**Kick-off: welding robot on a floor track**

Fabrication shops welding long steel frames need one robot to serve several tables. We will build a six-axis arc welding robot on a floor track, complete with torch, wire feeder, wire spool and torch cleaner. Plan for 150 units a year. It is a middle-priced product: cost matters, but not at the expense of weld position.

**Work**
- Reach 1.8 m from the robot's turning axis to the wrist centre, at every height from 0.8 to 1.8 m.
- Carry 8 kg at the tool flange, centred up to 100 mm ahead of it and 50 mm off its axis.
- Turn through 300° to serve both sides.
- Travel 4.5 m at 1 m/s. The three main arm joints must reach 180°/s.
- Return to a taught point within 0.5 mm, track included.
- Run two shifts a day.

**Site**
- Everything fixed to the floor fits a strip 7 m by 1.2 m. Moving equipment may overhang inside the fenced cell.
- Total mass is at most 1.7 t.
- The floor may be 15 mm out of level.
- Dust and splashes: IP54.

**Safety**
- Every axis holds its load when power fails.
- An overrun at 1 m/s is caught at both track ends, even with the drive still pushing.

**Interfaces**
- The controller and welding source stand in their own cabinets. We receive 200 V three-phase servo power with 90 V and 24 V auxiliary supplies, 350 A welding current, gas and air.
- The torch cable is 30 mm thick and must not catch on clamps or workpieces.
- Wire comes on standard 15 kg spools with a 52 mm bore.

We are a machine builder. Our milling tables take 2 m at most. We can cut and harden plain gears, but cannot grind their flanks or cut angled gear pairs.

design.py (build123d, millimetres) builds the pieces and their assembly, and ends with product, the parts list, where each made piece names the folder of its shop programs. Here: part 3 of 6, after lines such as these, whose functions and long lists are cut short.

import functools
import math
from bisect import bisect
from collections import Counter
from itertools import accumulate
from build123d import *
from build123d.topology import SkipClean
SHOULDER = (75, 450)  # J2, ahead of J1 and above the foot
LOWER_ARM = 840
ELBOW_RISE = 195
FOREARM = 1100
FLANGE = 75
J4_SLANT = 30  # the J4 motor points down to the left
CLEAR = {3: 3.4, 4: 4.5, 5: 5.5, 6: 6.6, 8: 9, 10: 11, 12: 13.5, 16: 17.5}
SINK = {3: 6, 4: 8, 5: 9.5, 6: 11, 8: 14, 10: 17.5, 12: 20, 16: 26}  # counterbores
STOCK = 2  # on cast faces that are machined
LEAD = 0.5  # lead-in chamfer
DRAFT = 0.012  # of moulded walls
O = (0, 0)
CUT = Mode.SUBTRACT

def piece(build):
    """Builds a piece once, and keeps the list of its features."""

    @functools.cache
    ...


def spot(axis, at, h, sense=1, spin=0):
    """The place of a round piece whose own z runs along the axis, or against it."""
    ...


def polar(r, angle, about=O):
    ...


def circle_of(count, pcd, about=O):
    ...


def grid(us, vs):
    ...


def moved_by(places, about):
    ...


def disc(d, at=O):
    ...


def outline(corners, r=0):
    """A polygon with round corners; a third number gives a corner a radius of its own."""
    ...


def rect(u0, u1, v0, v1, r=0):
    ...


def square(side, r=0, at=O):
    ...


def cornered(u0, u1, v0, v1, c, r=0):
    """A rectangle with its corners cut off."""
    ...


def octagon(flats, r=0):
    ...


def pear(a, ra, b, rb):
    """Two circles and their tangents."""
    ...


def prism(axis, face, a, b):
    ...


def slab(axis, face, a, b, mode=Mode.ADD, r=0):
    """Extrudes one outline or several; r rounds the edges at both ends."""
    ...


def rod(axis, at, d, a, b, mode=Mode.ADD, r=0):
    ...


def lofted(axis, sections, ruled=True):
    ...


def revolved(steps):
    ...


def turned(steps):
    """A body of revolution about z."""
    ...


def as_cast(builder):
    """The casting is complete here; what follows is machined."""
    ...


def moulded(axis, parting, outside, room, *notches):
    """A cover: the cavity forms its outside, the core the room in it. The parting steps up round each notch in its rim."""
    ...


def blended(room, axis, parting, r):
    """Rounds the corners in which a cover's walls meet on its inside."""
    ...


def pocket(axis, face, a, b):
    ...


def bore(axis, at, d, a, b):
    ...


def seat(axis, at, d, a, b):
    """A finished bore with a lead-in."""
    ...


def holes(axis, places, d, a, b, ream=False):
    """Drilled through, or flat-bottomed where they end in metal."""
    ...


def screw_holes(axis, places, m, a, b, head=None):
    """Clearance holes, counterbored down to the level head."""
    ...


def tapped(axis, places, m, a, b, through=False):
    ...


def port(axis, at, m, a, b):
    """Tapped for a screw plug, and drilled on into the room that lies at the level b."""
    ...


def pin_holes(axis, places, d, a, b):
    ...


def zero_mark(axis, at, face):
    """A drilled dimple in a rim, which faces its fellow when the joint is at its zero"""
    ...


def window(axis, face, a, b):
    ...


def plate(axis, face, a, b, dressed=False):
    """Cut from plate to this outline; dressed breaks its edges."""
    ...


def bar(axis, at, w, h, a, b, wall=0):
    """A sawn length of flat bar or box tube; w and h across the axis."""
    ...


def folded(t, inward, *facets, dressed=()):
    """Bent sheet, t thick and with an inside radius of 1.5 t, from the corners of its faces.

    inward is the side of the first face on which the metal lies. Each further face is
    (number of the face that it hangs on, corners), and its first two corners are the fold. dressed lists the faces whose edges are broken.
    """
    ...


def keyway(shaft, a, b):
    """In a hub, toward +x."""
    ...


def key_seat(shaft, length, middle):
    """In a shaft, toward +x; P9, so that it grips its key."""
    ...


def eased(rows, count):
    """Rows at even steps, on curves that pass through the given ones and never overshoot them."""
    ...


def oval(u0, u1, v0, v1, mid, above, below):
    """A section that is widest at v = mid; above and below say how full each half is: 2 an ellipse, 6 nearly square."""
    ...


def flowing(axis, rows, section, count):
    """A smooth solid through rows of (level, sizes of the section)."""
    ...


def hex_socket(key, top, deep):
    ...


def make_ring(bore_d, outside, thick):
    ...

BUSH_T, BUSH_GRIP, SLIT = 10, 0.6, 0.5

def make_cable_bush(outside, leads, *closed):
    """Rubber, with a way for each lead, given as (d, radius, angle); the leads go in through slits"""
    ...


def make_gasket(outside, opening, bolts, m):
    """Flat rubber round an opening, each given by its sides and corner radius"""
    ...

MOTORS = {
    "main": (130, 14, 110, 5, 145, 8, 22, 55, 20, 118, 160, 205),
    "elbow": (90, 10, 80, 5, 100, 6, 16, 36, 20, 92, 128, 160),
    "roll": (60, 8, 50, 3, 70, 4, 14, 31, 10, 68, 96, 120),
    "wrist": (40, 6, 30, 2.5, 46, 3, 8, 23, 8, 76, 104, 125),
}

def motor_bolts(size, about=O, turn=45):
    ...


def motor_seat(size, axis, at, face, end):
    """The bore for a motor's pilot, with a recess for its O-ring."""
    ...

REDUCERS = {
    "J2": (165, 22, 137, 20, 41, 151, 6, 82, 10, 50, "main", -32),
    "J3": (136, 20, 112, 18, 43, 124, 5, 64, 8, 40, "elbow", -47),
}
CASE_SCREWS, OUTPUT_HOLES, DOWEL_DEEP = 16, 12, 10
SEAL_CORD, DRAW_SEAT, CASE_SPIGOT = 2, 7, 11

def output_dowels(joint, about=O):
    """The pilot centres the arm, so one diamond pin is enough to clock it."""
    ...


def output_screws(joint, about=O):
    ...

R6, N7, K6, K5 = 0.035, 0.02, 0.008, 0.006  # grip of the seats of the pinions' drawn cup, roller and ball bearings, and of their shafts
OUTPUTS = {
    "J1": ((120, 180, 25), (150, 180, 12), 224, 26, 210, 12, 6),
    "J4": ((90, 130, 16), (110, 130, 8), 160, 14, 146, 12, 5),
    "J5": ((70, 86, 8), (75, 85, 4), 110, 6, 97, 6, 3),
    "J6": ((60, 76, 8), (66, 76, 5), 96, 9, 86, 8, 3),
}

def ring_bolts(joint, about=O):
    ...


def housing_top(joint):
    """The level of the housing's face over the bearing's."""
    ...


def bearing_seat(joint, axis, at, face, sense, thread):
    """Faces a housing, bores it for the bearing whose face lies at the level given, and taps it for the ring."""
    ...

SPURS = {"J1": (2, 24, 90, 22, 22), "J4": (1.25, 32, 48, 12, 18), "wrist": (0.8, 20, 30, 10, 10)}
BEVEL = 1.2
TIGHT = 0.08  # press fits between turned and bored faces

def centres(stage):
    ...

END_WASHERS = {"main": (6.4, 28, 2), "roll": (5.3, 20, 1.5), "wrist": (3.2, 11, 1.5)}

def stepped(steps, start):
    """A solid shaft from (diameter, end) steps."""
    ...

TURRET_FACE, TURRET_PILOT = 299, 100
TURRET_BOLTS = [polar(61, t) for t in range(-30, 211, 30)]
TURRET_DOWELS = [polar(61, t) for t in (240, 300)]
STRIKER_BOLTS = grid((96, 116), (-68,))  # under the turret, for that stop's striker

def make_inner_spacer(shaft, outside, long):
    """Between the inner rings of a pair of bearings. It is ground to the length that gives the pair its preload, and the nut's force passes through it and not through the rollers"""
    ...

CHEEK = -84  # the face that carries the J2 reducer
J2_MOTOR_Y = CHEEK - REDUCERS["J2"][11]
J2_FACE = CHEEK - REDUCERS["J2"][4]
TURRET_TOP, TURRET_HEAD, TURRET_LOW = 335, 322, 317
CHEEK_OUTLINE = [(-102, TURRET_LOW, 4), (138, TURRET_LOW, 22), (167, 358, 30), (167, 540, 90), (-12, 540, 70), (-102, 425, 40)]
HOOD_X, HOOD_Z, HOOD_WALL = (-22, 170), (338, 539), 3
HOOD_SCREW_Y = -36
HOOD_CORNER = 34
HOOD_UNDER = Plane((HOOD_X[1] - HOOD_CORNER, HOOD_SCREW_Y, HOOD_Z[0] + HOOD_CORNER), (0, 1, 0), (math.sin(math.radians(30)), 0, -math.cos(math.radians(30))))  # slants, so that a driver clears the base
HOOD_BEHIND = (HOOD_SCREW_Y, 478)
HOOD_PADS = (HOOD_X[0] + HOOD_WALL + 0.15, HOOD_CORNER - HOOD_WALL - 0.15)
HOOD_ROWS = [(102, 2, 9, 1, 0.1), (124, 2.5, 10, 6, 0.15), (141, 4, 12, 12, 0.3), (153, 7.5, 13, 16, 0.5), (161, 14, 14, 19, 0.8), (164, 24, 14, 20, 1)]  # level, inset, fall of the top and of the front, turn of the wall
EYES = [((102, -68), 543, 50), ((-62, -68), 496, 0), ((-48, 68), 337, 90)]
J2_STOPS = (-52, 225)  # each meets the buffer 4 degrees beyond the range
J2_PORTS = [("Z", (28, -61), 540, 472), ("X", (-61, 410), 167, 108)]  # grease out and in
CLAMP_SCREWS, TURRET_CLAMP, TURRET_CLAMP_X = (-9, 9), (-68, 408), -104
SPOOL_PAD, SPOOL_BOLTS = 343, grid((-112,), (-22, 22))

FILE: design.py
def reducer_seat(joint, at, face):
    """Machines a wall for a reducer on its right side and the motor's pilot on its left."""
    flange, _, body, spigot, _, pcd, screw, _, _, _, motor, back = REDUCERS[joint]
    bore("Y", at, flange + 8, face - STOCK, face)
    seat("Y", at, body, face, face + CASE_SPIGOT + 1)
    bore("Y", at, body - 13, face + CASE_SPIGOT + 1, face + spigot + 1)
    tapped("Y", circle_of(CASE_SCREWS, pcd, at), screw, face, face + 2 * screw + 2)
    motor_seat(motor, "Y", at, face - back, face + spigot)

@piece
def make_turret():
    with BuildPart() as p:
        slab("Y", outline(CHEEK_OUTLINE), CHEEK + 1, J2_MOTOR_Y - 1, r=4)
        rod("Y", SHOULDER, 168, CHEEK - STOCK, J2_MOTOR_Y + STOCK)
        add(revolved([(84, TURRET_FACE - STOCK), (192, TURRET_FACE - STOCK), (192, TURRET_TOP, 3), (84, TURRET_TOP, 3)]))
        slab("Z", rect(-142, -84, -70, 42, 10), TURRET_LOW + 1, SPOOL_PAD)  # pad for the spool bracket
        slab("X", outline([(-60, 330), (5, 330), (5, 338), (-60, 420)], 2), -87, -73)  # rib
        for t in J2_STOPS:
            slab("Y", Pos(*polar(116, t, SHOULDER)) * Rot(0, 0, t) * rect(-21, 15, -13, 13, 5), -119, -70)
        add(prism(HOOD_UNDER, rect(-24, 10, -9, 9), 12, HOOD_CORNER) & prism("Y", disc(2 * HOOD_PADS[1], (HOOD_UNDER.origin.X, HOOD_UNDER.origin.Z)), -70, 0))
        slab("Y", rect(HOOD_PADS[0], -9.5, HOOD_BEHIND[1] - 8, HOOD_BEHIND[1] + 10, 3), -60, HOOD_SCREW_Y + 10)
        for at, z, _ in EYES:
            rod("Z", at, 27, max(z - 45, TURRET_LOW), z + STOCK)
        slab("X", Pos(*TURRET_CLAMP) * rect(-10, 10, -18, 18, 4), TURRET_CLAMP_X, -88)
        rod("Y", SHOULDER, MOTORS["main"][2] - 2 * STOCK, CHEEK - STOCK, J2_MOTOR_Y + STOCK, CUT)
        as_cast(p)
        bore("Z", O, 204, TURRET_FACE - STOCK, TURRET_FACE)
        seat("Z", O, TURRET_PILOT, TURRET_FACE, TURRET_FACE + 6)
        holes("Z", TURRET_BOLTS, CLEAR[10], TURRET_FACE, TURRET_TOP)
        holes("Z", TURRET_BOLTS, SINK[10], TURRET_TOP, TURRET_HEAD)
        pin_holes("Z", TURRET_DOWELS, 10, TURRET_FACE, TURRET_FACE + 11)
        tapped("Z", STRIKER_BOLTS, 8, TURRET_LOW, TURRET_LOW + 14)
        zero_mark("Y", (0, TURRET_FACE + 6), 96)
        zero_mark("X", (CHEEK + 9, SHOULDER[1] - 2), CHEEK_OUTLINE[2][0])
        tapped("Z", SPOOL_BOLTS, 10, SPOOL_PAD, TURRET_LOW + 1, True)
        for at, z, _ in EYES:
            holes("Z", [at], 28, z + STOCK, z)
            tapped("Z", [at], 10, z, z - 20)
        bore("Y", SHOULDER, 172, J2_MOTOR_Y + STOCK, J2_MOTOR_Y)
        reducer_seat("J2", SHOULDER, CHEEK)
        tapped("Y", motor_bolts("main", SHOULDER, 0), 8, J2_MOTOR_Y, J2_MOTOR_Y - 14)
        tapped(HOOD_UNDER, [O], 5, HOOD_PADS[1], HOOD_PADS[1] - 10)
        tapped("X", [HOOD_BEHIND], 5, HOOD_PADS[0], -9.5, True)
        tapped("X", moved_by(grid((0,), CLAMP_SCREWS), TURRET_CLAMP), 6, TURRET_CLAMP_X, TURRET_CLAMP_X + 11)
        for axis, at, outside, inside in J2_PORTS:
            port(axis, at, 8, outside, inside)
    return p.part


@piece
def make_eye_bolt():
    with BuildPart() as p:
        turned([(0, -17), (10, -17, 0.9), (10, 0), (25, 0), (24, 3.6), (6, 8), (0, 8)])
        with Locations(Pos(0, 0, 22.6) * Rot(90, 0, 0)):
            Torus(17.5, 5)
    return p.part


def hood_section(wall, inset=0, drop=0, nose=0):
    (x0, x1), (z0, z1), w = HOOD_X, HOOD_Z, wall + inset
    return outline([(x0 + w, z0 + w, 14), (x1 - w - nose, z0 + w, HOOD_CORNER - wall), (x1 - w - nose, 478 - drop - 0.4 * w, 30 - wall), (112 - 0.4 * w - nose / 2, z1 - w - drop, 45 - wall), (x0 + w, z1 - w - drop, 50 - wall)])


@piece
def make_j2_hood():
    root = J2_MOTOR_Y + 1
    rows = lambda w: [(root - w, hood_section(w, -DRAFT * (HOOD_SCREW_Y - root + w))), (-20, hood_section(w, DRAFT * (-20 - HOOD_SCREW_Y))),
                      *((y - turn * w, hood_section(w, *sizes)) for y, *sizes, turn in HOOD_ROWS)]
    notch = lofted("Y", [(y, rect(-80, 48 + lean, 280, 421 + lean, 8)) for y, lean in ((root - 1, 8), (70, 0))])  # for the harness, with edges that lean so that the mould shuts on them
    with BuildPart() as p:
        moulded("Y", root, lofted("Y", rows(0)), lofted("Y", rows(HOOD_WALL)), notch)
        screw_holes(HOOD_UNDER, [O], 5, HOOD_CORNER + 0.1, HOOD_CORNER - HOOD_WALL - 0.3)
        screw_holes("X", [HOOD_BEHIND], 5, HOOD_X[0] - 0.1, HOOD_X[0] + HOOD_WALL + 0.1)
    return p.part


# ---------------------------------------------------------------- wire spool on the turret
SPOOL = (-185, 402)  # its axis, along Y
SPOOL_POST_Y, SPOOL_WEB_X, SPOOL_Y = (190, 215), -150, (244, 346)
GUIDE_ARM_Z, CONDUIT_Y = 603, 287
SPOOL_WEB_END = -25  # clear of the harness on its way into the turret's clamp
SPOOL_BRACKET_T, POST_WALL, POST_BOLTS = 8, 3, [SPOOL, (SPOOL[0], GUIDE_ARM_Z)]


@piece
def make_spool_bracket():
    x, y, end = SPOOL_WEB_X, SPOOL_POST_Y[0], SPOOL_WEB_END
    foot = [(x, end, SPOOL_PAD), (x, 42, SPOOL_PAD), (-90, 42, SPOOL_PAD), (-90, -45, SPOOL_PAD), (x + 30, -45, SPOOL_PAD), (x + 20, end, SPOOL_PAD)]
    web = [(x, end, SPOOL_PAD), (x, 42, SPOOL_PAD), (x, 42, SPOOL_PAD + 26), (x, y + 20, 400), (x, y + 20, 545), (x, y - 4, 545), (x, end, 405)]
    with BuildPart() as p:
        folded(SPOOL_BRACKET_T, (0, 0, 1), foot, (0, web))
        screw_holes("Z", SPOOL_BOLTS, 10, SPOOL_PAD + SPOOL_BRACKET_T, SPOOL_PAD)
    return p.part


@piece
def make_spool_post():
    with BuildPart() as p:
        bar("Z", (SPOOL[0], sum(SPOOL_POST_Y) / 2), 2 * (SPOOL_WEB_X - SPOOL[0]), SPOOL_POST_Y[1] - SPOOL_POST_Y[0], 322, 650, wall=POST_WALL)
        holes("Y", POST_BOLTS, SINK[10], SPOOL_POST_Y[0], SPOOL_POST_Y[0] + POST_WALL)  # the heads pass the near wall
        screw_holes("Y", POST_BOLTS, 10, SPOOL_POST_Y[1], SPOOL_POST_Y[1] - POST_WALL)
    return p.part


@piece
def make_spool_hub():
    """Braked hub on a steel spindle, for a 52 mm spool bore: z = 0 on the post."""
    start, end = (y - SPOOL_POST_Y[1] for y in SPOOL_Y)
    with BuildPart() as p:
        turned([(0, 0), (110, 0), (150, 13), (90, 13), (90, start), (51.6, start), (51.6, end), (76, end), (76, end + 10, 3), (0, end + 10)])
        tapped("Z", [O], 10, 0, 22)
    return p.part


@piece
def make_spool():
    wide = SPOOL_Y[1] - SPOOL_Y[0]
    with BuildPart() as p:
        turned([(52, 0), (284, 0), (284, 4), (200, 4), (200, wide - 4), (284, wide - 4), (284, wide), (52, wide), (52, wide - 4), (192, wide - 4), (192, 4), (52, 4)])
    return p.part


@piece
def make_wire_coil():
    with BuildPart() as p:
        turned([(200, 4), (258, 4), (258, SPOOL_Y[1] - SPOOL_Y[0] - 4), (200, SPOOL_Y[1] - SPOOL_Y[0] - 4)])
    return p.part


@piece
def make_spool_cover():
    with BuildPart() as p:
        rod("Z", O, 338, 13, 152, r=14)
        rod("Z", O, 334, 15, 150, CUT, r=12)
        rod("Z", O, 90, 13, 15, CUT)
        rod("Y", (0, CONDUIT_Y - SPOOL_POST_Y[1]), 14, -175, -160, CUT)
    return p.part


@piece
def make_guide_arm():
    """Of laminate, since the wire and its conduit's fitting are live; z = 0 on the post."""
    with BuildPart() as p:
        bar("Z", O, 25, 20, 0, 96)
        tapped("Z", [O], 10, 0, 22)
        tapped("Y", [(0, CONDUIT_Y - SPOOL_POST_Y[1])], 12, -10, 10, True)
    return p.part


@piece
def make_conduit_fitting():
    with BuildPart() as p:
        turned([(3, -34), (9, -34), (9, -18), (12, -18), (12, 0), (17, 0), (17, 20), (13, 20), (13, 42), (18, 42), (18, 66), (20, 66), (20, 82, 2), (10, 82), (10, 50), (3, 50)])
    return p.part


# ---------------------------------------------------------------- lower arm
J3_WALL = -57  # the elbow's face that carries the J3 reducer
J3_FACE = J3_WALL - REDUCERS["J3"][4]
# height, back, front, outer side, inner side, widest line, fullness of the inner and the outer half
ARM_ROWS = [(-77, -10, 10, -176, -140, -158, 3, 2.2), (-70, -34, 34, -188, -134, -158, 4, 2.2), (-50, -60, 60, -204, -130, -158, 5, 2.3), (-20, -75, 75, -215, -129, -158, 6, 2.4),
            (20, -79, 77, -221, -129, -158, 6, 2.5), (100, -83, 54, -227, -130, -160, 6, 2.6), (172, -91, 36, -231, -131, -162, 6, 2.7), (310, -107, 15, -237, -128, -162, 6, 2.8),
            (450, -115, 5, -232, -121, -156, 6, 2.8), (620, -112, 8, -215, -113, -146, 6, 2.8), (750, -96, 24, -195, -110, -138, 6, 2.7), (805, -76, 42, -174, -106, -128, 6, 2.6),
            (840, -59, 55, -150, -104, -122, 6, 2.6), (872, -48, 48, -138, -104, -119, 5, 2.5), (890, -28, 28, -132, -106, -118, 4, 2.3), (897, -9, 9, -127, -109, -118, 3, 2.2)]
ARM_WALL, ARM_HOLLOW = 8, (88, 772)
ARM_WINDOWS = [(-36, 217), (-54, 424), (-51, 636)]
ARM_BOSSES = [((-82, 253), -122), ((-88, 322), -120), ((-94, 515), -111), ((-93, 577), -109)]  # place, level of the face
J2_BUFFER, J2_BUFFER_Y = (-46, 102), -124
STOP_PIN, STOP_SPIGOT, STOP_COLLAR, STOP_HEAD = (28, 32), (24, 12), (40, 4), 19.5  # diameter and length of each; the level of the screw's head
ARM_CLAMPS = [(270, -109), (680, -112)]  # height, the back pad's face
J3_LUG, J3_LUG_Y = (-52, 760), -70  # for a stop that narrows the range of J3
CLAMP_Y = -149
J2_HEADS, J3_HEADS = J2_FACE - 18, J3_FACE - 14


@piece
def make_lower_arm():
    rows = [r for r in eased(ARM_ROWS, 90) if ARM_HOLLOW[0] <= r[0] <= ARM_HOLLOW[1]][::4]
    inner = [(z, x0 + ARM_WALL, x1 - ARM_WALL, y0 + ARM_WALL, y1 - ARM_WALL, *rest) for z, x0, x1, y0, y1, *rest in rows]
    top = (0, LOWER_ARM)
    with BuildPart() as room:
        add(flowing("Z", inner, oval, 16))
        for z, x in ARM_CLAMPS:
            slab("X", rect(-172, -126, z - 16, z + 16, 6), x - 5, x + 24, CUT)
        rod("Y", J2_BUFFER, 36, J2_BUFFER_Y - 48, J2_BUFFER_Y, CUT)
    with BuildPart() as p:
        add(flowing("Z", ARM_ROWS, oval, 48))
        add(spot("Y", O, J2_FACE + STOCK, -1) * revolved([(0, 0), (162, 0), (162, 44), (154, 54), (0, 54)]))
        add(spot("Y", top, J3_FACE + STOCK, -1) * revolved([(0, 0), (124, 0), (124, 26), (116, 33), (0, 33)]))
        for at, y in ARM_BOSSES:
            rod("Y", at, 18, y - 22, y)
        rod("Y", J2_BUFFER, STOP_COLLAR[0] + 4, J2_BUFFER_Y - 20, J2_BUFFER_Y + STOCK)
        slab("Y", Pos(*J3_LUG) * rect(-16, 16, -12, 12, 6), -125, J3_LUG_Y, r=3)
        slab("Y", Pos(*J3_LUG) * rect(-20, 20, -19, 15, 8), -125, -92, r=3)
        for z, x in ARM_CLAMPS:
            slab("X", rect(-168, -130, z - 12, z + 12, 5), x, x + 26)
        add(room.part, mode=CUT)
        rod("Y", ARM_WINDOWS, 56, -100, -150, CUT)
        rod("Y", O, 96, -240, J2_HEADS - STOCK, CUT)
        rod("Y", top, 76, -200, J3_HEADS - STOCK, CUT)
        as_cast(p)
        for joint, at, face, heads, boss, recess, outer in (("J2", O, J2_FACE, J2_HEADS, 162, 100, -228), ("J3", top, J3_FACE, J3_HEADS, 124, 80, -185)):
            screw, pilot = REDUCERS[joint][8:10]
            bore("Y", at, boss + 6, face + STOCK, face)
            seat("Y", at, pilot, face, face - 5)
            screw_holes("Y", output_screws(joint, at), screw, face, heads)
            pin_holes("Y", output_dowels(joint, at), screw, face, heads)
            bore("Y", at, recess, outer, heads)
        for at, y in ARM_BOSSES:
            tapped("Y", [at], 6, y, y - 9)
        bore("Y", J2_BUFFER, STOP_COLLAR[0] + 10, J2_BUFFER_Y + STOCK, J2_BUFFER_Y)
        bore("Y", J2_BUFFER, STOP_SPIGOT[0], J2_BUFFER_Y, J2_BUFFER_Y - STOP_SPIGOT[1])
        tapped("Y", [J2_BUFFER], 12, J2_BUFFER_Y - STOP_SPIGOT[1], J2_BUFFER_Y - 39)
        tapped("Y", [J3_LUG], 8, J3_LUG_Y, J3_LUG_Y - 14)
        zero_mark("X", (J2_FACE - 5, -2), 81)
        zero_mark("X", (J3_FACE - 4, LOWER_ARM), -62)
        for z, x in ARM_CLAMPS:
            tapped("X", moved_by(grid(CLAMP_SCREWS, (0,)), (CLAMP_Y, z)), 6, x, x + 14)
    return p.part


@piece
def make_stop_pin():
    """Meets the turret's lugs through its rubber sleeve, with 11 kN at the drive's peak. Its spigot takes the shear and its collar the tipping: z = 0 on the arm."""
    (d, long), (spigot, deep), (collar, thick) = STOP_PIN, STOP_SPIGOT, STOP_COLLAR
    with BuildPart() as p:
        turned([(CLEAR[12], 0.5 - deep), (spigot - 0.06, 0.5 - deep, LEAD), (spigot - 0.06, 0), (collar, 0, LEAD), (collar, thick, LEAD), (d, thick), (d, long, 1), (CLEAR[12], long)])
        holes("Z", [O], SINK[12], long, STOP_HEAD)
    return p.part


def make_j2_buffer():
    return make_ring(STOP_PIN[0] - 0.5, STOP_COLLAR[0], STOP_PIN[1] - STOP_COLLAR[1])


CLAMP_T, CLAMP_BORE, CLAMP_SLIT = 14, 36, 2  # the bundle is 37 across
SLEEVE_D, SLEEVE_TOP = 10, CLAMP_T + 1.5


def clamp_eye(bore_d):
    return bore_d / 2 + 21, bore_d / 2 + 6


@piece
def make_harness_clamp(bore_d=CLAMP_BORE):
    """A slit ring that is sprung open for the cables, and drawn shut on them by the screws through its two legs. z = 0 on the pad."""
    middle, eye = CLAMP_T / 2, clamp_eye(bore_d)
    knee = eye[0] - eye[1] + middle
    with BuildPart() as p:
        slab("Y", rect(-18, eye[0] - 4, 0, CLAMP_T), -11, 11)
        rod("Y", eye, bore_d + 8, -11, 11)
        rod("Y", eye, bore_d, -11, 11, CUT)
        for a, b in (((-20, middle), (knee, middle)), ((knee, middle), eye)):
            slab("Y", pear(a, CLAMP_SLIT / 2, b, CLAMP_SLIT / 2), -11, 11, CUT)
        holes("Z", grid(CLAMP_SCREWS, (0,)), SLEEVE_D + 0.2, CLAMP_T, 0)
    return p.part


@piece
def make_clamp_sleeve():
    with BuildPart() as p:
        turned([(6.4, 0), (SLEEVE_D, 0, 0.3), (SLEEVE_D, CLAMP_T), (12, CLAMP_T), (12, SLEEVE_TOP), (6.4, SLEEVE_TOP)])
    return p.part


# ---------------------------------------------------------------- elbow, J3 and J4
J3_MOTOR_Y = J3_WALL - REDUCERS["J3"][11]
ELBOW_Y, ELBOW_BACK = (-52, 54), 92
J4_FACE = 232  # front of the J4 bearing
J4_LOW = J4_FACE - OUTPUTS["J4"][0][2]
J4_AXIS = (0, ELBOW_RISE)
SLANT = Plane((0, 0, ELBOW_RISE), (-1, 0, 0), (0, math.cos(math.radians(J4_SLANT)), -math.sin(math.radians(J4_SLANT))))  # across it: (-X, up)
CHIN_ANGLE = 38
CHIN = Plane((75, 0, -76), (0, 1, 0), (math.sin(math.radians(CHIN_ANGLE)), 0, -math.cos(math.radians(CHIN_ANGLE))))  # across it: (Y, up the slope)
J4_SHAFT = (-187, 34)
J4_MOTOR = (J4_SHAFT[0], J4_SHAFT[1] - centres("J4"))
J4_BEARINGS, J4_AT, J4_GEARS = ((20, 42, 15), (17, 40, 13.25)), (63, 94), 81  # tapered rollers, face to face
J4_PLATE_Z, J4_RIM, J4_DOWELS = (94, 112), 136, [(-149, 20), (-212, -54)]
J4_PLATE_BOLTS = [(-156, 60), (-212, 65), (-150, -16), (-187, -57)]
J4_COVER_BOLTS = [(-104, -42), (-104, 56), (-186, 87), (-172, -75)]
J4_RING_BOLTS, J4_RING_HEAD, J4_SLEEVE, J4_BORE = circle_of(8, 78), 206, 65, 58
J4_BACK_SEAL = (J4_SLEEVE, 80, 8)
J4_DOWEL = [(39, 0)]
FEEDER_BOLTS = circle_of(4, 116, J4_AXIS)
J3_HOOD_BOLTS, J3_HOOD_EAR = [(-60, 0), (80, 0)], 2.8
CHIN_BOLTS, CHIN_SUNK, CHIN_ENTRY, CHIN_GROMMET = grid((-30, 32), (34, 146)), -6, (1, 112), (43, 17, 2, ((-9.5, 0), (9.5, 0)))
ELBOW_CLAMP = (165, 62)
ELBOW_PLUG = (78, ELBOW_RISE - 98)  # closes a spare tapped hole
SNOUT_TOP = Plane(SLANT.origin, (1, 0, 0), SLANT.y_dir)  # across it: (X, down the slant)
J3_PORTS = [("Z", (4, -25), 74, 36), ("Z", (4, -25), -76, -36)]  # grease out and in
J4_PORTS = [(SNOUT_TOP, (170, 22), 109.5, 54), ("Y", (J4_LOW - 12, ELBOW_RISE), -87, -58)]  # oil filler
ELBOW_PAD, ELBOW_TAPS = grid((130, 190), (-22, 22)), grid((4,), (8, 36))


def snout(high, inset=0):
    return cornered(-230 + inset, -ELBOW_BACK - 2 - inset, -84 + inset, high - inset, 24 - 0.6 * inset, 6)


def j4_plate_outline(play=0):
    return rect(-222 - play, -142 + play, -65 - play, 73 + play, 14 + play)


@piece
def make_elbow():
    up, front = lambda run: polar(run, CHIN_ANGLE, (75, -76)), J4_FACE + housing_top("J4") + STOCK
    with BuildPart() as p:
        slab("Y", outline([(-75, -76, 72), (75, -76, 25), (*up(174), 15), (up(174)[0], 150, 8), (ELBOW_BACK + 6, 150, 8), (ELBOW_BACK + 6, 124, 16), (20, 74, 30), (-75, 74, 72)]), *ELBOW_Y, r=5)
        add(spot("X", J4_AXIS, 0) * revolved([(0, ELBOW_BACK - STOCK), (140, ELBOW_BACK - STOCK), (166, 108), (174, 135), (174, 212), (164, 228), (164, front), (0, front)]))
        add(lofted(SLANT, [(-12, snout(112)), (J4_RIM + STOCK, snout(97))]))
        slab("Z", rect(116, 204, -38, 40, 10), ELBOW_RISE + 60, ELBOW_RISE + 104)  # pad for the user's equipment
        rod("Y", O, 140, J3_WALL - STOCK, 0)
        slab("Y", Pos(*ELBOW_CLAMP) * rect(-20, 20, -13, 13, 5), ELBOW_Y[0] - 3, -40)
        rod("X", J4_AXIS, 124, 112, J4_FACE + 12, CUT, r=5)  # oil bath
        rod("X", J4_AXIS, 70, ELBOW_BACK - STOCK, 113, CUT)
        slab(SLANT, snout(97, 6), J4_PLATE_Z[0] + STOCK, J4_RIM + 10, CUT)
        rod(SLANT, J4_COVER_BOLTS, 14, J4_PLATE_Z[0], J4_RIM + STOCK)
        slab("Y", outline([(76, -56), (192, 35), (192, 112), (104, 112), (76, 92)], 8), -38, 32, CUT)  # cable room
        slab("Y", outline([(76, -56), (192, 35), (192, 60), (76, 60)], 8), 30, 46, CUT)
        add(prism(SLANT, rect(-136, -114, 0, 88, 8), 0, 100) - prism("X", disc(144, J4_AXIS), 100, 150), mode=CUT)
        slab(CHIN, rect(-38, 40, 24, 156, 10), CHIN_SUNK, 5, CUT)
        slab(CHIN, rect(-24, 26, 42, 140, 10), -24, 0, CUT)
        slab("Y", rect(-48, 68, -48, 48, 10), J3_MOTOR_Y + STOCK, ELBOW_Y[1] + 1, CUT)  # bay for the J3 motor
        slab("X", rect(8, 44, -26, 36, 8), 60, 90, CUT)
        rod(SLANT, (-126, -56), 32, 55, 100, CUT)
        rod("X", (-16, 96), 26, 30, 110, CUT)
        rod("Y", O, MOTORS["elbow"][2] - 2 * STOCK, J3_WALL - STOCK, J3_MOTOR_Y + STOCK, CUT)
        as_cast(p)
        pocket("Y", square(94, 9), J3_MOTOR_Y + STOCK, J3_MOTOR_Y)
        reducer_seat("J3", O, J3_WALL)
        tapped("Y", motor_bolts("elbow"), 6, J3_MOTOR_Y, J3_MOTOR_Y - 14)
        tapped("Y", J3_HOOD_BOLTS[:1], 4, ELBOW_Y[1], ELBOW_Y[1] - 11)
        tapped("Y", J3_HOOD_BOLTS[1:], 4, ELBOW_Y[1], 46, True)
        tapped("Y", moved_by(grid(CLAMP_SCREWS, (0,)), ELBOW_CLAMP), 6, ELBOW_Y[0] - 3, ELBOW_Y[0] + 9)
        bearing_seat("J4", "X", J4_AXIS, J4_FACE, 1, 11)
        bore("X", J4_AXIS, 152, ELBOW_BACK - STOCK, ELBOW_BACK)
        seat("X", J4_AXIS, J4_BACK_SEAL[1], ELBOW_BACK, ELBOW_BACK + J4_BACK_SEAL[2])
        tapped("X", FEEDER_BOLTS, 6, ELBOW_BACK, ELBOW_BACK + 13)
        pocket(SLANT, snout(97, -8), J4_RIM + STOCK, J4_RIM)
        pocket(SLANT, j4_plate_outline(1), J4_PLATE_Z[0] + STOCK, J4_PLATE_Z[0])
        pocket(SLANT, pear(J4_SHAFT, 33, J4_MOTOR, 23), J4_PLATE_Z[0], J4_GEARS - 1.5)
        holes(SLANT, [J4_MOTOR], END_WASHERS["roll"][1] + 4, J4_GEARS - 1.5, J4_GEARS - 9)  # room for the motor pinion's end screw
        seat(SLANT, J4_SHAFT, J4_BEARINGS[0][1] - N7, J4_GEARS - 1.5, J4_AT[0])
        holes(SLANT, [J4_SHAFT], 32, J4_AT[0], J4_AT[0] - 2)
        holes(SLANT, [J4_SHAFT], 26, J4_AT[0] - 2, 28)
        tapped(SLANT, J4_PLATE_BOLTS, 5, J4_PLATE_Z[0], J4_PLATE_Z[0] - 14)
        pin_holes(SLANT, J4_DOWELS, 4, J4_PLATE_Z[0], J4_PLATE_Z[0] - 9)
        tapped(SLANT, J4_COVER_BOLTS, 4, J4_RIM, J4_RIM - 11)
        tapped(CHIN, CHIN_BOLTS, 4, CHIN_SUNK, CHIN_SUNK - 7)
        tapped("Z", ELBOW_PAD, 8, ELBOW_RISE + 104, ELBOW_RISE + 92)
        tapped("Z", ELBOW_TAPS, 6, 74, 64)
        tapped("X", [ELBOW_PLUG], 10, 230, 220)
        zero_mark("X", (ELBOW_Y[0] + 9, 0), -75)
        for m, ports in ((8, J3_PORTS), (10, J4_PORTS)):
            for axis, at, outside, inside in ports:
                port(axis, at, m, outside, inside)
    return p.part


@piece
def make_chin_plate():
    with BuildPart() as p:
        plate("Z", rect(-36.5, 38.5, 25.5, 154.5, 9), 0, 2)
        window("Z", disc(CHIN_GROMMET[0], CHIN_ENTRY), 2, 0)
        screw_holes("Z", CHIN_BOLTS, 4, 2, 0)
    return p.part


@piece
def make_j3_hood():
    root, end = ELBOW_Y[1], 158
    rows = lambda w: [(root - w, rect(w - 51.5, 71 - w, w - 51.5, 51.5 - w, 13 - w)), (end - 8, rect(w - 50, 69 - w, w - 50, 50 - w, 15 - w)), (end - 2 - w / 2, rect(w - 47, 66 - w, w - 47, 47 - w, 14 - w)), (end - w, rect(w - 42, 61 - w, w - 42, 42 - w, 12 - w))]
    with BuildPart() as p:
        moulded("Y", root, lofted("Y", rows(0)) + prism("Y", rect(-67, 87, -9, 9, 6), root, root + J3_HOOD_EAR), blended(lofted("Y", rows(2.5)), "Y", root, 3))
        screw_holes("Y", J3_HOOD_BOLTS, 4, root + J3_HOOD_EAR, root)
    return p.part


@piece
def make_j4_plate():
    """Carries the J4 motor and the pinion's tail bearing."""
    thick = J4_PLATE_Z[1] - J4_PLATE_Z[0]
    with BuildPart() as p:
        plate("Z", j4_plate_outline(), 0, thick)
        motor_seat("roll", "Z", J4_MOTOR, thick, 0)
        tapped("Z", motor_bolts("roll", J4_MOTOR), 4, thick, thick - 11)
        screw_holes("Z", J4_PLATE_BOLTS, 5, thick, 0)
        pin_holes("Z", J4_DOWELS, 4, 0, 7)
        seat("Z", J4_SHAFT, J4_BEARINGS[1][1] - N7, 0, J4_BEARINGS[1][2])
        bore("Z", J4_SHAFT, 32, J4_BEARINGS[1][2], J4_BEARINGS[1][2] + 1)
    return p.part


@piece
def make_j4_pinion_shaft():
    (d1, _, w1), (d2, _, w2) = J4_BEARINGS
    with BuildPart() as p:
        turned(stepped([(19, 52), (17, J4_AT[0]), (d1 + K5, J4_AT[0] + w1), (26, J4_GEARS), (SPURS["J4"][4], J4_AT[1] - 1.2), (d2 + K5, J4_AT[1] + w2)], 30))
        key_seat(SPURS["J4"][4], 10, J4_GEARS + 6)
    return p.part


ROOT = J4_FACE + 16  # where the forearm begins
ROOT_PILOT, J4_RING_PILOT = 96, 68


@piece
def make_j4_hub():
    """z = 0 on the bearing's face. The forearm bears on the spigot's end alone, where the screws are, and the shoulder round it is relieved."""
    (d, _, wide), (track, _, _) = OUTPUTS["J4"][:2]
    back, low, face, relief = ELBOW_BACK + 1 - J4_FACE, 0.1 - wide, ROOT - J4_FACE, 0.3
    with BuildPart() as p:
        turned([(J4_BORE, back, 0.8), (J4_SLEEVE, back, 1), (J4_SLEEVE, low - 6), (J4_RING_PILOT - 0.04, low - 6, LEAD), (J4_RING_PILOT - 0.04, low), (d, low, 1), (d, 0), (track - 6, 0), (track - 6, 1.5), (track, 1.5, LEAD),
                (track, face - relief, 1), (ROOT_PILOT - 0.04, face - relief), (ROOT_PILOT - 0.04, face + 3, LEAD), (J4_BORE, face + 3, 1)])
        screw_holes("Z", J4_RING_BOLTS, 5, face + 3, low)
        pin_holes("Z", J4_DOWEL, 6, face + 3, face - 5)
    return p.part


@piece
def make_j4_ring():
    """z = 0 against the bearing. Behind the pilot the bore is relieved, and the counterbores open into it."""
    deep, heads, relief = -J4_SHAFT[0] + 9.7 - J4_LOW, J4_RING_HEAD - J4_LOW, J4_RING_PILOT + 4
    with BuildPart() as p:
        turned([(J4_RING_PILOT, 0), (104, 0), (104, -1.5), (120, -1.5), (120, deep), (92, deep), (90, deep + 2), (relief, deep + 2), (relief, heads), (J4_RING_PILOT, heads)])
        screw_holes("Z", J4_RING_BOLTS, 5, deep + 2, 0, heads)
    return p.part


J4_COVER_HEAD = 3


@piece
def make_j4_cover():
    """The faceted black cover, with a flute for each screw: z = 0 on the elbow's rim."""

    def shell(w):
        with BuildPart() as s:
            add(lofted("Z", [(-w, snout(97, w)), (40, snout(97, w + 1)), (102 - w, cornered(w - 224, -104 - w, w - 74, 90 - w, 20 - 0.6 * w, 6))]))
            slab("X", outline([(16 - w / 2, 102 - w), (110, 30 - 1.3 * w), (110, 110), (16 - w / 2, 110)]), -240, -80, CUT)
            for at, side in zip(J4_COVER_BOLTS, (0, 0, 90, -90)):
                add(lofted("Z", [(z, pear(at, r + w, polar(30, side, at), r + w + 3)) for z, r in ((J4_COVER_HEAD - 3 * w, 4.2), (110, 5.8))]), mode=CUT)
        return s.part

    with BuildPart() as p:
        moulded("Z", 0, shell(0), blended(shell(2.8), "Z", 0, 1.4))
        screw_holes("Z", J4_COVER_BOLTS, 4, J4_COVER_HEAD, 0)
    return p.part


SHELF_Z, SHELF_T, FEEDER_X = ELBOW_RISE - 62, 6, (-180, 30)
SHELF_BOLTS = grid((-165, -92), (-45, 45))


@piece
def make_feeder_bracket():
    x, z, top = ELBOW_BACK, SHELF_Z - SHELF_T, ELBOW_RISE + 58
    face = [(x, -58, z), (x, 58, z), (x, 58, top - 14), (x, 44, top), (x, -44, top), (x, -58, top - 14)]
    with BuildPart() as p:
        folded(SHELF_T, (-1, 0, 0), face, (0, [(x, -58, z), (x, 58, z), (FEEDER_X[0], 58, z), (FEEDER_X[0], -58, z)]))
        window("X", disc(68, J4_AXIS), x, x - SHELF_T)
        window("Z", rect(22, 64, -36, 6, 10), z, SHELF_Z)
        screw_holes("X", FEEDER_BOLTS, 6, x, x - SHELF_T)
        screw_holes("Z", SHELF_BOLTS, 6, z, SHELF_Z)
    return p.part


@piece
def make_feeder():
    with BuildPart() as p:
        slab("Y", outline([(FEEDER_X[0], SHELF_Z), (FEEDER_X[1] - 10, SHELF_Z), (FEEDER_X[1] - 10, SHELF_Z + 135), (FEEDER_X[1] - 35, SHELF_Z + 160), (FEEDER_X[0], SHELF_Z + 160)], 10), -72, 72, r=8)
        slab("Y", [rect(FEEDER_X[0] + 25, FEEDER_X[1] - 45, SHELF_Z + z, SHELF_Z + z + 5, 2) for z in range(30, 131, 20)], -72, -70, CUT)
        rod("X", (0, ELBOW_RISE + 4), 52, FEEDER_X[1] - 12, FEEDER_X[1] + 12)
        rod("X", J4_AXIS, 22, FEEDER_X[0] - 25, FEEDER_X[0] + 2)
        tapped("Z", SHELF_BOLTS, 6, SHELF_Z, SHELF_Z + 12)
    return p.part


# ---------------------------------------------------------------- forearm
TUBE_D, TUBE_END, TUBE_FLANGE, TUBE_PILOT = 122, 650, 14, 104
TUBE_BOLTS, TUBE_DOWEL = grid((-50, 50), (-50, 50)), [(0, -59)]
RING_BORE, WRIST_LEADS = TUBE_PILOT - 8, ((8, 39, 162), (8, 39, 210))  # the J5 and J6 leads pass a bush that shuts the motors off from the torch cable's way

# X, right side, left side, bottom, top, corner radius on the right and on the left
NOSE_ROWS = [(TUBE_END - STOCK, -66, 66, -66, 66, 28, 28), (672, -70, 66, -67, 66, 28, 29), (715, -106, 63, -70, 66, 18, 44), (770, -111, 61, -71, 65, 15, 54),
             (860, -113, 59, -69, 65, 14, 55), (910, -115, 58, -63, 62, 13, 55), (952, -117, 57, -59, 59, 12, 55)]
NOSE_END, NOSE_SIDE, MOUTH, GUIDE_PIPE = 950, -52, 802, (57, 53, 152)
BEAM_Y = -86  # the wrist's pinions and motors
NOSE_WALLS = (-57.5, -112)
NOSE_BOLTS = grid(NOSE_WALLS[:1], (-42, -14, 14, 42)) + grid(NOSE_WALLS[1:], (-30, 30))
NOSE_DOWELS = grid(NOSE_WALLS, (0,))
HATCH, HATCH_OPENING, HATCH_Y = (722, 832, -44, 44), (740, 814, -38, 38, 8), -115
HATCH_BOLTS = grid((730, 824), (-36, 36))
NOSE_PLUG = (915, 40)  # closes the port for purging the motor bay with air
NOSE_PAD, NOSE_BOSS = grid((928,), (-25, 25)), ((690, 38), 70)  # for the user's equipment
NOSE_BAY, BAY_MOUTH = (BEAM_Y - 21.5, BEAM_Y + 22, -54.5, 54.5), NOSE_END - 24  # the bay is milled as deep as the motors' plate and flanges reach, and cored wider behind


def nose_section(y0, y1, z0, z1, right, left):
    return outline([(y0, z0, right), (y1, z0, left), (y1, z1, left), (y0, z1, right)])


@piece
def make_forearm_tube():
    root, end = ROOT - STOCK, TUBE_END
    with BuildPart() as p:
        add(spot("X", O, 0) * revolved([(0, root), (TUBE_D - 4, root), (TUBE_D, root + 8), (TUBE_D, end - 8), (0, end - 8)]))
        slab("X", square(132, 28), end - TUBE_FLANGE, end + STOCK)
        slab("Y", rect(ROOT + 18, ROOT + 62, -12, 12, 11), 50, TUBE_D / 2 + 2)
        add(spot("X", O, 0) * revolved([(0, root), (J4_BORE, root), (J4_BORE, ROOT + 24), (TUBE_D - 12, ROOT + 40), (TUBE_D - 12, end - 30), (TUBE_PILOT - 2 * STOCK, end - 16), (TUBE_PILOT - 2 * STOCK, end + STOCK), (0, end + STOCK)]), mode=CUT)
        as_cast(p)
        bore("X", O, TUBE_D + 8, root, ROOT)
        seat("X", O, ROOT_PILOT, ROOT, ROOT + 3)
        tapped("X", J4_RING_BOLTS, 5, ROOT + 3, ROOT + 17)
        pin_holes("X", J4_DOWEL, 6, ROOT + 3, ROOT + 12)
        tapped("Y", [(ROOT + 28, 0)], 8, TUBE_D / 2 + 2, TUBE_D / 2 - 10)
        zero_mark("Z", (ROOT + 12, 0), TUBE_D / 2)
        pocket("X", square(142, 30), end + STOCK, end)
        seat("X", O, TUBE_PILOT, end, end - 6)
        screw_holes("X", TUBE_BOLTS, 8, end, end - TUBE_FLANGE)
        pin_holes("X", TUBE_DOWEL, 6, end, end - 9)
    return p.part


@piece
def make_centring_ring():
    """Lines up the forearm's two castings."""
    with BuildPart() as p:
        turned([(RING_BORE, 0, LEAD), (TUBE_PILOT - 0.08, 0, LEAD), (TUBE_PILOT - 0.08, 11.8, LEAD), (RING_BORE, 11.8, LEAD)])
    return p.part


def make_forearm_bush():
    """Squeezed in the centring ring, so that it grips the leads; the guide pipe ends in it."""
    return make_cable_bush(RING_BORE + BUSH_GRIP, WRIST_LEADS, GUIDE_PIPE[0] - 1)


def scoop(wall):
    """The forearm's open side, where the torch cable comes out."""
    with BuildPart() as s:
        slab("Z", outline([(MOUTH + 14 - wall, 90), (MOUTH + 22 - wall, 10, 60), (885 - wall, NOSE_SIDE - wall, 60), (1000, NOSE_SIDE - wall), (1000, 90)]), -90, 90)
        rod("X", O, 100 + 2 * wall, MOUTH - 2 * wall, 1010, r=8 + wall)
    return s.part


@piece
def make_forearm_nose():
    inner = [(x, y0 + 7, y1 - 6, z0 + 6, z1 - 6, right - 4, left - 5) for x, y0, y1, z0, z1, right, left in eased(NOSE_ROWS, 16) if 675 < x < 890]
    with BuildPart() as room:
        add(flowing("X", inner, nose_section, 10))
        add(scoop(6), mode=CUT)
        slab("Y", [square(18, 4, at) for at in HATCH_BOLTS], -120, -98, CUT)
    with BuildPart() as p:
        add(flowing("X", NOSE_ROWS, nose_section, 16))
        slab("Y", cornered(*HATCH, 6), HATCH_Y - STOCK, -98)
        add(scoop(0), mode=CUT)
        rod("Y", NOSE_PAD, 16, NOSE_SIDE - 1, NOSE_SIDE + 1)
        rod("Z", NOSE_BOSS[0], 18, 58, NOSE_BOSS[1])
        add(room.part, mode=CUT)
        rod("X", O, TUBE_PILOT - 2 * STOCK, TUBE_END - STOCK, 700, CUT)
        slab("X", rect(*(side + play for side, play in zip(NOSE_BAY, (-0.5, 1, -1, 1))), 7), 800, BAY_MOUTH, CUT)  # bay for the wrist motors
        slab("X", rect(*(side + s * STOCK for side, s in zip(NOSE_BAY, (1, -1, 1, -1))), 6), BAY_MOUTH, NOSE_END + STOCK, CUT)
        slab("Y", rect(*HATCH_OPENING), HATCH_Y - STOCK, -90, CUT)
        rod("X", O, GUIDE_PIPE[0] - 2 * STOCK, MOUTH - 20, MOUTH + 1, CUT)
        as_cast(p)
        pocket("X", square(146, 30), TUBE_END - STOCK, TUBE_END)
        seat("X", O, TUBE_PILOT, TUBE_END, TUBE_END + 6)
        tapped("X", TUBE_BOLTS, 8, TUBE_END, TUBE_END + 18)
        pin_holes("X", TUBE_DOWEL, 6, TUBE_END, TUBE_END + 9)
        pocket("X", rect(-127, -42, -70, 70, 12), NOSE_END + STOCK, NOSE_END)
        pocket("X", rect(*NOSE_BAY, 5.5), NOSE_END, BAY_MOUTH - LEAD)
        tapped("X", NOSE_BOLTS, 4, NOSE_END, NOSE_END - 12)
        pin_holes("X", NOSE_DOWELS, 4, NOSE_END, NOSE_END - 7)
        holes("X", [O], GUIDE_PIPE[0], MOUTH + 1, MOUTH - 13)
        pocket("Y", rect(HATCH[0] - 8, HATCH[1] + 8, HATCH[2] - 8, HATCH[3] + 8, 12), HATCH_Y - STOCK, HATCH_Y)
        tapped("Y", HATCH_BOLTS, 4, HATCH_Y, HATCH_Y + 10)
        tapped("Y", [NOSE_PLUG], 8, NOSE_SIDE, NOSE_BAY[1] + 1, True)
        tapped("Y", NOSE_PAD, 5, NOSE_SIDE + 1, NOSE_SIDE - 6)
        tapped("Z", NOSE_BOSS[:1], 5, NOSE_BOSS[1], NOSE_BOSS[1] - 6)
    return p.part


@piece
def make_guide_pipe():
    outside, inside, long = GUIDE_PIPE
    with BuildPart() as p:
        turned([(inside, 0, LEAD), (outside + TIGHT, 0), (outside + TIGHT, 12), (outside - 0.5, 13), (outside - 0.5, long, 0.8), (inside, long, LEAD)])
    return p.part


@piece
def make_hatch():
    x0, x1, z0, z1 = HATCH
    rows = lambda w: [(w, rect(x0 + 5 * w, x1 - 5 * w, z0 + 5 * w, z1 - 5 * w, 10)), (w - 7, rect(x0 + 2 + 5 * w, x1 - 2 - 5 * w, z0 + 2 + 5 * w, z1 - 2 - 5 * w, 6))]
    with BuildPart() as p:
        add(lofted("Y", rows(0)))
        add(lofted("Y", rows(3)), mode=CUT)
        screw_holes("Y", HATCH_BOLTS, 4, -7, 0, -3)
    return p.part


def make_hatch_gasket():
    return make_gasket((*HATCH, 10), HATCH_OPENING, tuple(HATCH_BOLTS), 4)


# ---------------------------------------------------------------- wrist: X = 0 at the wrist's centre
WRIST_BACK, WRIST_FLANGE, WRIST_OUT, WRIST_R = NOSE_END - FOREARM, 20, -101, 55
J5_FACE = -62  # inner face of the J5 bearing
J5_LOW = J5_FACE - OUTPUTS["J5"][0][2]
WRIST_OFFSET = 13.5  # the hypoid pinions above and below the J5 axis
WRIST_SHAFTS = {"J5": (BEAM_Y, WRIST_OFFSET), "J6": (BEAM_Y, -WRIST_OFFSET)}
WRIST_MOTORS = {j: (y, z + math.copysign(centres("wrist"), z)) for j, (y, z) in WRIST_SHAFTS.items()}
WRIST_MOTOR_BOLTS = [at for j in WRIST_MOTORS for at in motor_bolts("wrist", WRIST_MOTORS[j])]
WRIST_PLATE_T, WRIST_GEARS, PINION_HEAD = 12, -WRIST_BACK - 12, 13
WRIST_DOWELS = grid((BEAM_Y - 16, BEAM_Y + 16), (0,))
# A pinion's load is nearly all thrust, at its peak 4 kN on J5 and 0.9 kN on J6: each runs in two needle bearings, between two axial ones. Levels count backward along the pinions
FRONT_NEEDLES, FRONT_NEEDLES_AT, REAR_NEEDLES = (15, 21, 12), 47, {"J5": (15, 23, 16), "J6": (15, 24, 28)}
REAR_NEEDLES_AT, NX_WASHER = {"J5": 113, "J6": 107}, (20.4, 4)  # the rear bearing of J6 has its axial ball bearing built in, as there is no room for a second washer of 28
J5_THRUST, TAIL_THRUST = (15, 27.8, 2.75, 2), (8, 20.8, 1, 3)  # bore, outside, housing washer, cage with what runs on it
TAIL_SHIM = (8.3, 20.8, 0.5)  # under each tail bearing, peeled at assembly to leave the pinion 0.03 to 0.06 of end play
WRIST_FLOOR, TAIL_RECESS = 130, 2 + TAIL_SHIM[2]
HUB_FACE, HUB_PILOT, HEAD_IN = -49, 64, -37
HUB_BOLTS, HUB_DOWEL = [polar(47, t) for t in range(100, 261, 40)], [(47, 0)]
J5_RING_BOLTS, J5_RING_HEAD, J5_RING_PILOT = circle_of(6, 50), -74.5, 38
CROSS_BEARING, CROSS_AT, CROSS_END = (15, 32, 9), (47, 64), 99  # the J6 shaft's bearings, back to back, and the end of its ring gear, counted to the right
CROSS_SHOULDER, CROSS_NUT = 19.5, (12, 21, 7.6, 18)  # self-locking nut M12 x 1: thread, outside, height, face
J6_FACE = 63  # front of the J6 bearing
J6_LOW, BEVEL_SEAT, TOOL_BORE = J6_FACE - OUTPUTS["J6"][0][2], 58, 50
TOOL_BOLTS, TOOL_PIN = circle_of(8, 58), [(0, 29)]  # eight M4 and a 4 H7 pin hole round the 50 mm bore
TAIL_SEAL, TAIL_SEAL_X, HEAD_BACK = (53, 60, 4), 25.2, 19  # the lip seal round the flange's tail
BEVEL_FACE, BEVEL_HEEL = 32, 36  # the ends of the bevel pinion's teeth, clear of the tail seal's seat
WRIST_PORT = (0, -80)  # oil filler above, drain below


@piece
def make_wrist_beam():
    back, rim = WRIST_BACK, J5_FACE + housing_top("J5")
    with BuildPart() as p:
        slab("Y", outline([(back + 10, -56), (-75, -51, 150), (0, 1 - WRIST_R), (0, WRIST_R - 1), (-75, 51, 150), (back + 10, 56)]), J5_FACE, WRIST_OUT + 0.5, r=3)
        rod("Y", O, 2 * WRIST_R + 2, rim + STOCK, WRIST_OUT - STOCK)
        slab("X", rect(-117, NOSE_SIDE, -59, 59, 9), back - STOCK, back + WRIST_FLANGE)
        slab("Z", outline([(back + WRIST_FLANGE - 1, WRIST_OUT - 5), (back + WRIST_FLANGE + 16, WRIST_OUT + 1), (back + WRIST_FLANGE - 1, WRIST_OUT + 1)]), -50, 50)  # blend
        rod("Y", O, 78, rim + STOCK, WRIST_OUT - STOCK, CUT)
        as_cast(p)
        bearing_seat("J5", "Y", O, J5_FACE, 1, 8)
        bore("Y", O, 2 * WRIST_R + 10, WRIST_OUT - STOCK, WRIST_OUT)
        seat("Y", O, 82, WRIST_OUT, J5_LOW)
        tapped("Y", ring_bolts("J5"), 4, WRIST_OUT, WRIST_OUT + 9)
        pocket("X", rect(-127, -42, -70, 70, 12), back - STOCK, back)
        for j, at in WRIST_SHAFTS.items():
            pocket("X", pear(at, 14, WRIST_MOTORS[j], 10), back, -WRIST_FLOOR)
        for j, at in WRIST_SHAFTS.items():
            holes("X", [at], REAR_NEEDLES[j][1] - N7, -WRIST_FLOOR, -REAR_NEEDLES_AT[j], ream=True)
            holes("X", [at], FRONT_NEEDLES[1] + 0.5, -REAR_NEEDLES_AT[j], -FRONT_NEEDLES_AT - FRONT_NEEDLES[2] - 1)
        both = list(WRIST_SHAFTS.values())
        holes("X", both, FRONT_NEEDLES[1] - R6, -FRONT_NEEDLES_AT - FRONT_NEEDLES[2] - 1, 1 - FRONT_NEEDLES_AT, ream=True)
        holes("X", both, 16, 1 - FRONT_NEEDLES_AT, -26)
        tapped("X", WRIST_MOTOR_BOLTS, 3, back, back + 9)
        screw_holes("X", NOSE_BOLTS, 4, back, back + WRIST_FLANGE)
        pin_holes("X", NOSE_DOWELS + WRIST_DOWELS, 4, back, back + 7)
        for s in (-1, 1):
            tapped("Z", [WRIST_PORT], 6, s * (WRIST_R + 1), s * 40, True)
    return p.part


@piece
def make_wrist_plate():
    """Carries both wrist motors and the pinions' tail bearings."""
    high = MOTORS["wrist"][3]
    with BuildPart() as p:
        plate("X", rect(BEAM_Y - 20.5, BEAM_Y + 20.5, -53.5, 53.5, 5), -WRIST_PLATE_T, 0)
        for j, at in WRIST_SHAFTS.items():
            pocket("X", pear(at, 10.6, WRIST_MOTORS[j], 8), 0, -TAIL_RECESS)
        holes("X", list(WRIST_SHAFTS.values()), TAIL_THRUST[0] + 1, -TAIL_RECESS, -TAIL_RECESS - 1.5)  # for the pinions' tails, which carry the shims
        for at in WRIST_MOTORS.values():
            motor_seat("wrist", "X", at, -WRIST_PLATE_T, high + 0.5 - WRIST_PLATE_T)
            holes("X", [at], 18.5, high + 0.5 - WRIST_PLATE_T, 0)
        pin_holes("X", WRIST_DOWELS, 4, 0, -7)
        screw_holes("X", WRIST_MOTOR_BOLTS, 3, 0, -WRIST_PLATE_T)
    return p.part


@piece
def make_wrist_pinion_shaft(head, neck, collar):
    """The needles run on its journal, and the axial bearing on its collar. head gives the ends of the teeth, collar its diameter and level."""
    wheel = WRIST_GEARS + SPURS["wrist"][3]
    with BuildPart() as p:
        turned(stepped([(PINION_HEAD, head[1]), (neck, FRONT_NEEDLES_AT - 2), (FRONT_NEEDLES[0] - 0.03, collar[1]), (collar[0], WRIST_GEARS - 0.7), (14, WRIST_GEARS), (SPURS["wrist"][4], wheel - 0.2), (TAIL_THRUST[0] - 0.03, wheel + 5)], head[0]))
        key_seat(SPURS["wrist"][4], 8, WRIST_GEARS + 5)
    return p.part


def make_j5_pinion_shaft():
    return make_wrist_pinion_shaft((28, 40), 11, (27, WRIST_FLOOR + sum(J5_THRUST[2:])))


def make_j6_pinion_shaft():
    return make_wrist_pinion_shaft((14, 25), 10, (20, REAR_NEEDLES_AT["J6"] + REAR_NEEDLES["J6"][2]))


@piece
def make_combined_ring(outer):
    """The outer ring of the combined needle and axial ball bearing, or the shaft washer that runs in its end."""
    (d, od, w), (washer, thick) = REAR_NEEDLES["J6"], NX_WASHER
    with BuildPart() as p:
        turned([(d, 0), (od, 0, 0.3), (od, w - 0.5), (washer + 0.4, w - 0.5), (washer + 0.4, w - thick - 0.03), (d, w - thick - 0.03)] if outer else [(d, w - thick), (washer, w - thick), (washer, w), (d, w)])
    return p.part


WRIST_CAP_HEAD = 3


@piece
def make_wrist_cap():
    with BuildPart() as p:
        turned([(74, -2), (81.94, -2, LEAD), (81.94, 0), (2 * WRIST_R, 0), (2 * WRIST_R, 4), (2 * WRIST_R - 5, 8), (84, 12), (60, 14), (0, 14), (0, 9), (60, 9), (74, 6)])
        screw_holes("Z", ring_bolts("J5"), 4, 12, 0, WRIST_CAP_HEAD)
    return p.part


@piece
def make_j5_hub():
    """z = 0 on the bearing's face, +z toward the head."""
    (d, _, wide), (track, _, _) = OUTPUTS["J5"][:2]
    od, w = CROSS_BEARING[1] - K6, CROSS_BEARING[2]
    face, low = HUB_FACE - J5_FACE, 0.1 - wide
    top, end = -CROSS_AT[0] - J5_FACE, -CROSS_AT[1] - w - J5_FACE
    with BuildPart() as p:
        turned([(od, end, 0.3), (J5_RING_PILOT - 0.04, end, LEAD), (J5_RING_PILOT - 0.04, low), (d, low, LEAD), (d, 0), (track, 0, 0.3), (track, face - 6), (108, face - 6, LEAD), (108, face, LEAD),
                (HUB_PILOT - 0.04, face), (HUB_PILOT - 0.04, top, LEAD), (od, top, 0.3), (od, top - w), (27, top - w), (27, end + w), (od, end + w)])
        tapped("Z", HUB_BOLTS, 4, face, face - 6, True)
        pin_holes("Z", HUB_DOWEL, 4, face, face - 6)
        holes("Z", ring_bolts("J5"), SINK[3], face, face - 6)  # the bearing ring's screws are driven through these
        tapped("Z", J5_RING_BOLTS, 4, low, low + 9)
    return p.part


@piece
def make_j5_ring():
    """z = 0 against the bearing."""
    deep = BEAM_Y + PINION_HEAD / 2 + 0.2 - J5_LOW
    with BuildPart() as p:
        turned([(J5_RING_PILOT, 0), (75, 0), (75, -1), (79, -1), (79, deep), (64, deep), (62, deep + 0.8), (J5_RING_PILOT, deep + 0.8)])
        screw_holes("Z", J5_RING_BOLTS, 4, deep + 0.8, 0, J5_RING_HEAD - J5_LOW)
    return p.part


@piece
def make_j6_ring():
    """On the cross shaft, counted to the right."""
    face, hub = PINION_HEAD / 2 + 0.2 - BEAM_Y, CROSS_AT[1] + CROSS_BEARING[2]
    with BuildPart() as p:
        turned([(14.02, hub), (CROSS_SHOULDER, hub), (CROSS_SHOULDER, hub + 1), (23, hub + 1), (23, face + 1), (36, face + 1), (38, face), (56, face), (56, CROSS_END), (14.02, CROSS_END)])
        keyway(14, hub, CROSS_END)
    return p.part


@piece
def make_bevel_shaft():
    """The bevel pinion on the J5 axis, counted to the right. Its nut clamps inner rings, spacer and ring gear solid against its shoulder."""
    d, hub, end = CROSS_BEARING[0] + K5, CROSS_AT[1] + CROSS_BEARING[2] - 0.5, CROSS_END + CROSS_NUT[2] + 1
    cone = lambda z: (2 * z / BEVEL, z)
    with BuildPart() as p:
        turned([(0, BEVEL_FACE), cone(BEVEL_FACE), cone(BEVEL_HEEL), (52, 39), (CROSS_SHOULDER, 41), (CROSS_SHOULDER, CROSS_AT[0]), (d, CROSS_AT[0]), (d, hub), (14, hub), (14, CROSS_END - 1.5, LEAD),
                (CROSS_NUT[0], CROSS_END - 1.5), (CROSS_NUT[0], end, LEAD), (0, end)])
        key_seat(14, 12, 81)
        hex_socket(5, end, 6)
    return p.part


def make_cross_spacer():
    return make_inner_spacer(CROSS_BEARING[0], CROSS_SHOULDER, CROSS_AT[1] - CROSS_AT[0] - CROSS_BEARING[2])


@piece
def make_bevel_ring():
    """Along X from the wrist's centre."""
    cone = lambda d: (d, d / 2 / BEVEL + 0.3)
    with BuildPart() as p:
        turned([(BEVEL_SEAT, 26), cone(2 * BEVEL_FACE - 1), cone(2 * BEVEL_HEEL), (2 * BEVEL_HEEL, 34), (65, 38), (65, J6_LOW), (BEVEL_SEAT, J6_LOW, 0.3)])
    return p.part


@piece
def make_wrist_head():
    front = J6_FACE + housing_top("J6") + STOCK
    with BuildPart() as p:
        slab("Y", outline([(-WRIST_R, -WRIST_R, WRIST_R - 1), (14, -WRIST_R, 30), (56, -20, 4), (56, 20, 4), (14, WRIST_R, 30), (-WRIST_R, WRIST_R, WRIST_R - 1)]), HUB_FACE - STOCK, HEAD_IN)
        add(spot("Y", O, HEAD_IN - 1) * revolved([(0, 0), (78, 0), (72, 12), (0, 12)]))
        add(lofted("X", [(HEAD_BACK, octagon(77, 10)), (32, octagon(97, 10)), (52, octagon(97, 10))]))
        rod("X", O, 96, 52, front)
        rod("X", O, 48, HEAD_BACK - 1, front, CUT)
        rod("X", O, 68, 27, front, CUT)
        as_cast(p)
        pocket("Y", rect(-66, 70, -66, 66, 12), HUB_FACE - STOCK, HUB_FACE)
        seat("Y", O, HUB_PILOT, HUB_FACE, 0.3 - BEVEL_FACE)
        screw_holes("Y", HUB_BOLTS, 4, HUB_FACE, HEAD_IN)
        pin_holes("Y", HUB_DOWEL, 4, HUB_FACE, HUB_FACE + 7)
        zero_mark("Z", (0, HUB_FACE + 4), -WRIST_R)
        bearing_seat("J6", "X", O, J6_FACE, 1, 7)
        bore("X", O, 73, J6_LOW, TAIL_SEAL_X)
        seat("X", O, TAIL_SEAL[1], TAIL_SEAL_X, TAIL_SEAL_X - TAIL_SEAL[2])
        bore("X", O, TAIL_SEAL[0] + 2, TAIL_SEAL_X - TAIL_SEAL[2], HEAD_BACK - 1)
    return p.part


@piece
def make_tool_flange():
    """Along X from the wrist's centre."""
    (d, _, _), (track, _, _) = OUTPUTS["J6"][:2]
    with BuildPart() as p:
        turned([(TOOL_BORE, 20.5, LEAD), (TAIL_SEAL[0], 20.5, LEAD), (TAIL_SEAL[0], 26), (BEVEL_SEAT + TIGHT, 26, LEAD), (BEVEL_SEAT + TIGHT, J6_LOW + 0.2), (d, J6_LOW + 0.2, 0.3), (d, J6_FACE), (track, J6_FACE), (track, FLANGE, LEAD), (TOOL_BORE, FLANGE, LEAD)])
        tapped("Z", TOOL_BOLTS, 4, FLANGE, FLANGE - 8)
        pin_holes("Z", TOOL_PIN, 4, FLANGE, FLANGE - 8)
    return p.part


# ---------------------------------------------------------------- torch: z = 0 on the tool flange, the neck bends toward -y
ADAPTER, ADAPTER_HEAD, MOUNT_SCREW_Z, MOUNT_SEAT = 16, 6, 10, 38.5
MOUNT_SCREWS = [Plane((0, 0, MOUNT_SCREW_Z), (0, 0, 1), (*polar(1, t), 0)) for t in (0, 90, 180, 270)]
MOUNT_PIN = [polar(29.5, 45)]
NECK_START, NECK_STRAIGHT, NECK_R, NECK_ANGLE = 162, 40, 120, 36
NECK_TIP = Pos(0, -NECK_R, NECK_START + NECK_STRAIGHT) * Rot(NECK_ANGLE, 0, 0) * Pos(0, NECK_R, 20)
TIP = 128  # the wire's end, beyond the neck
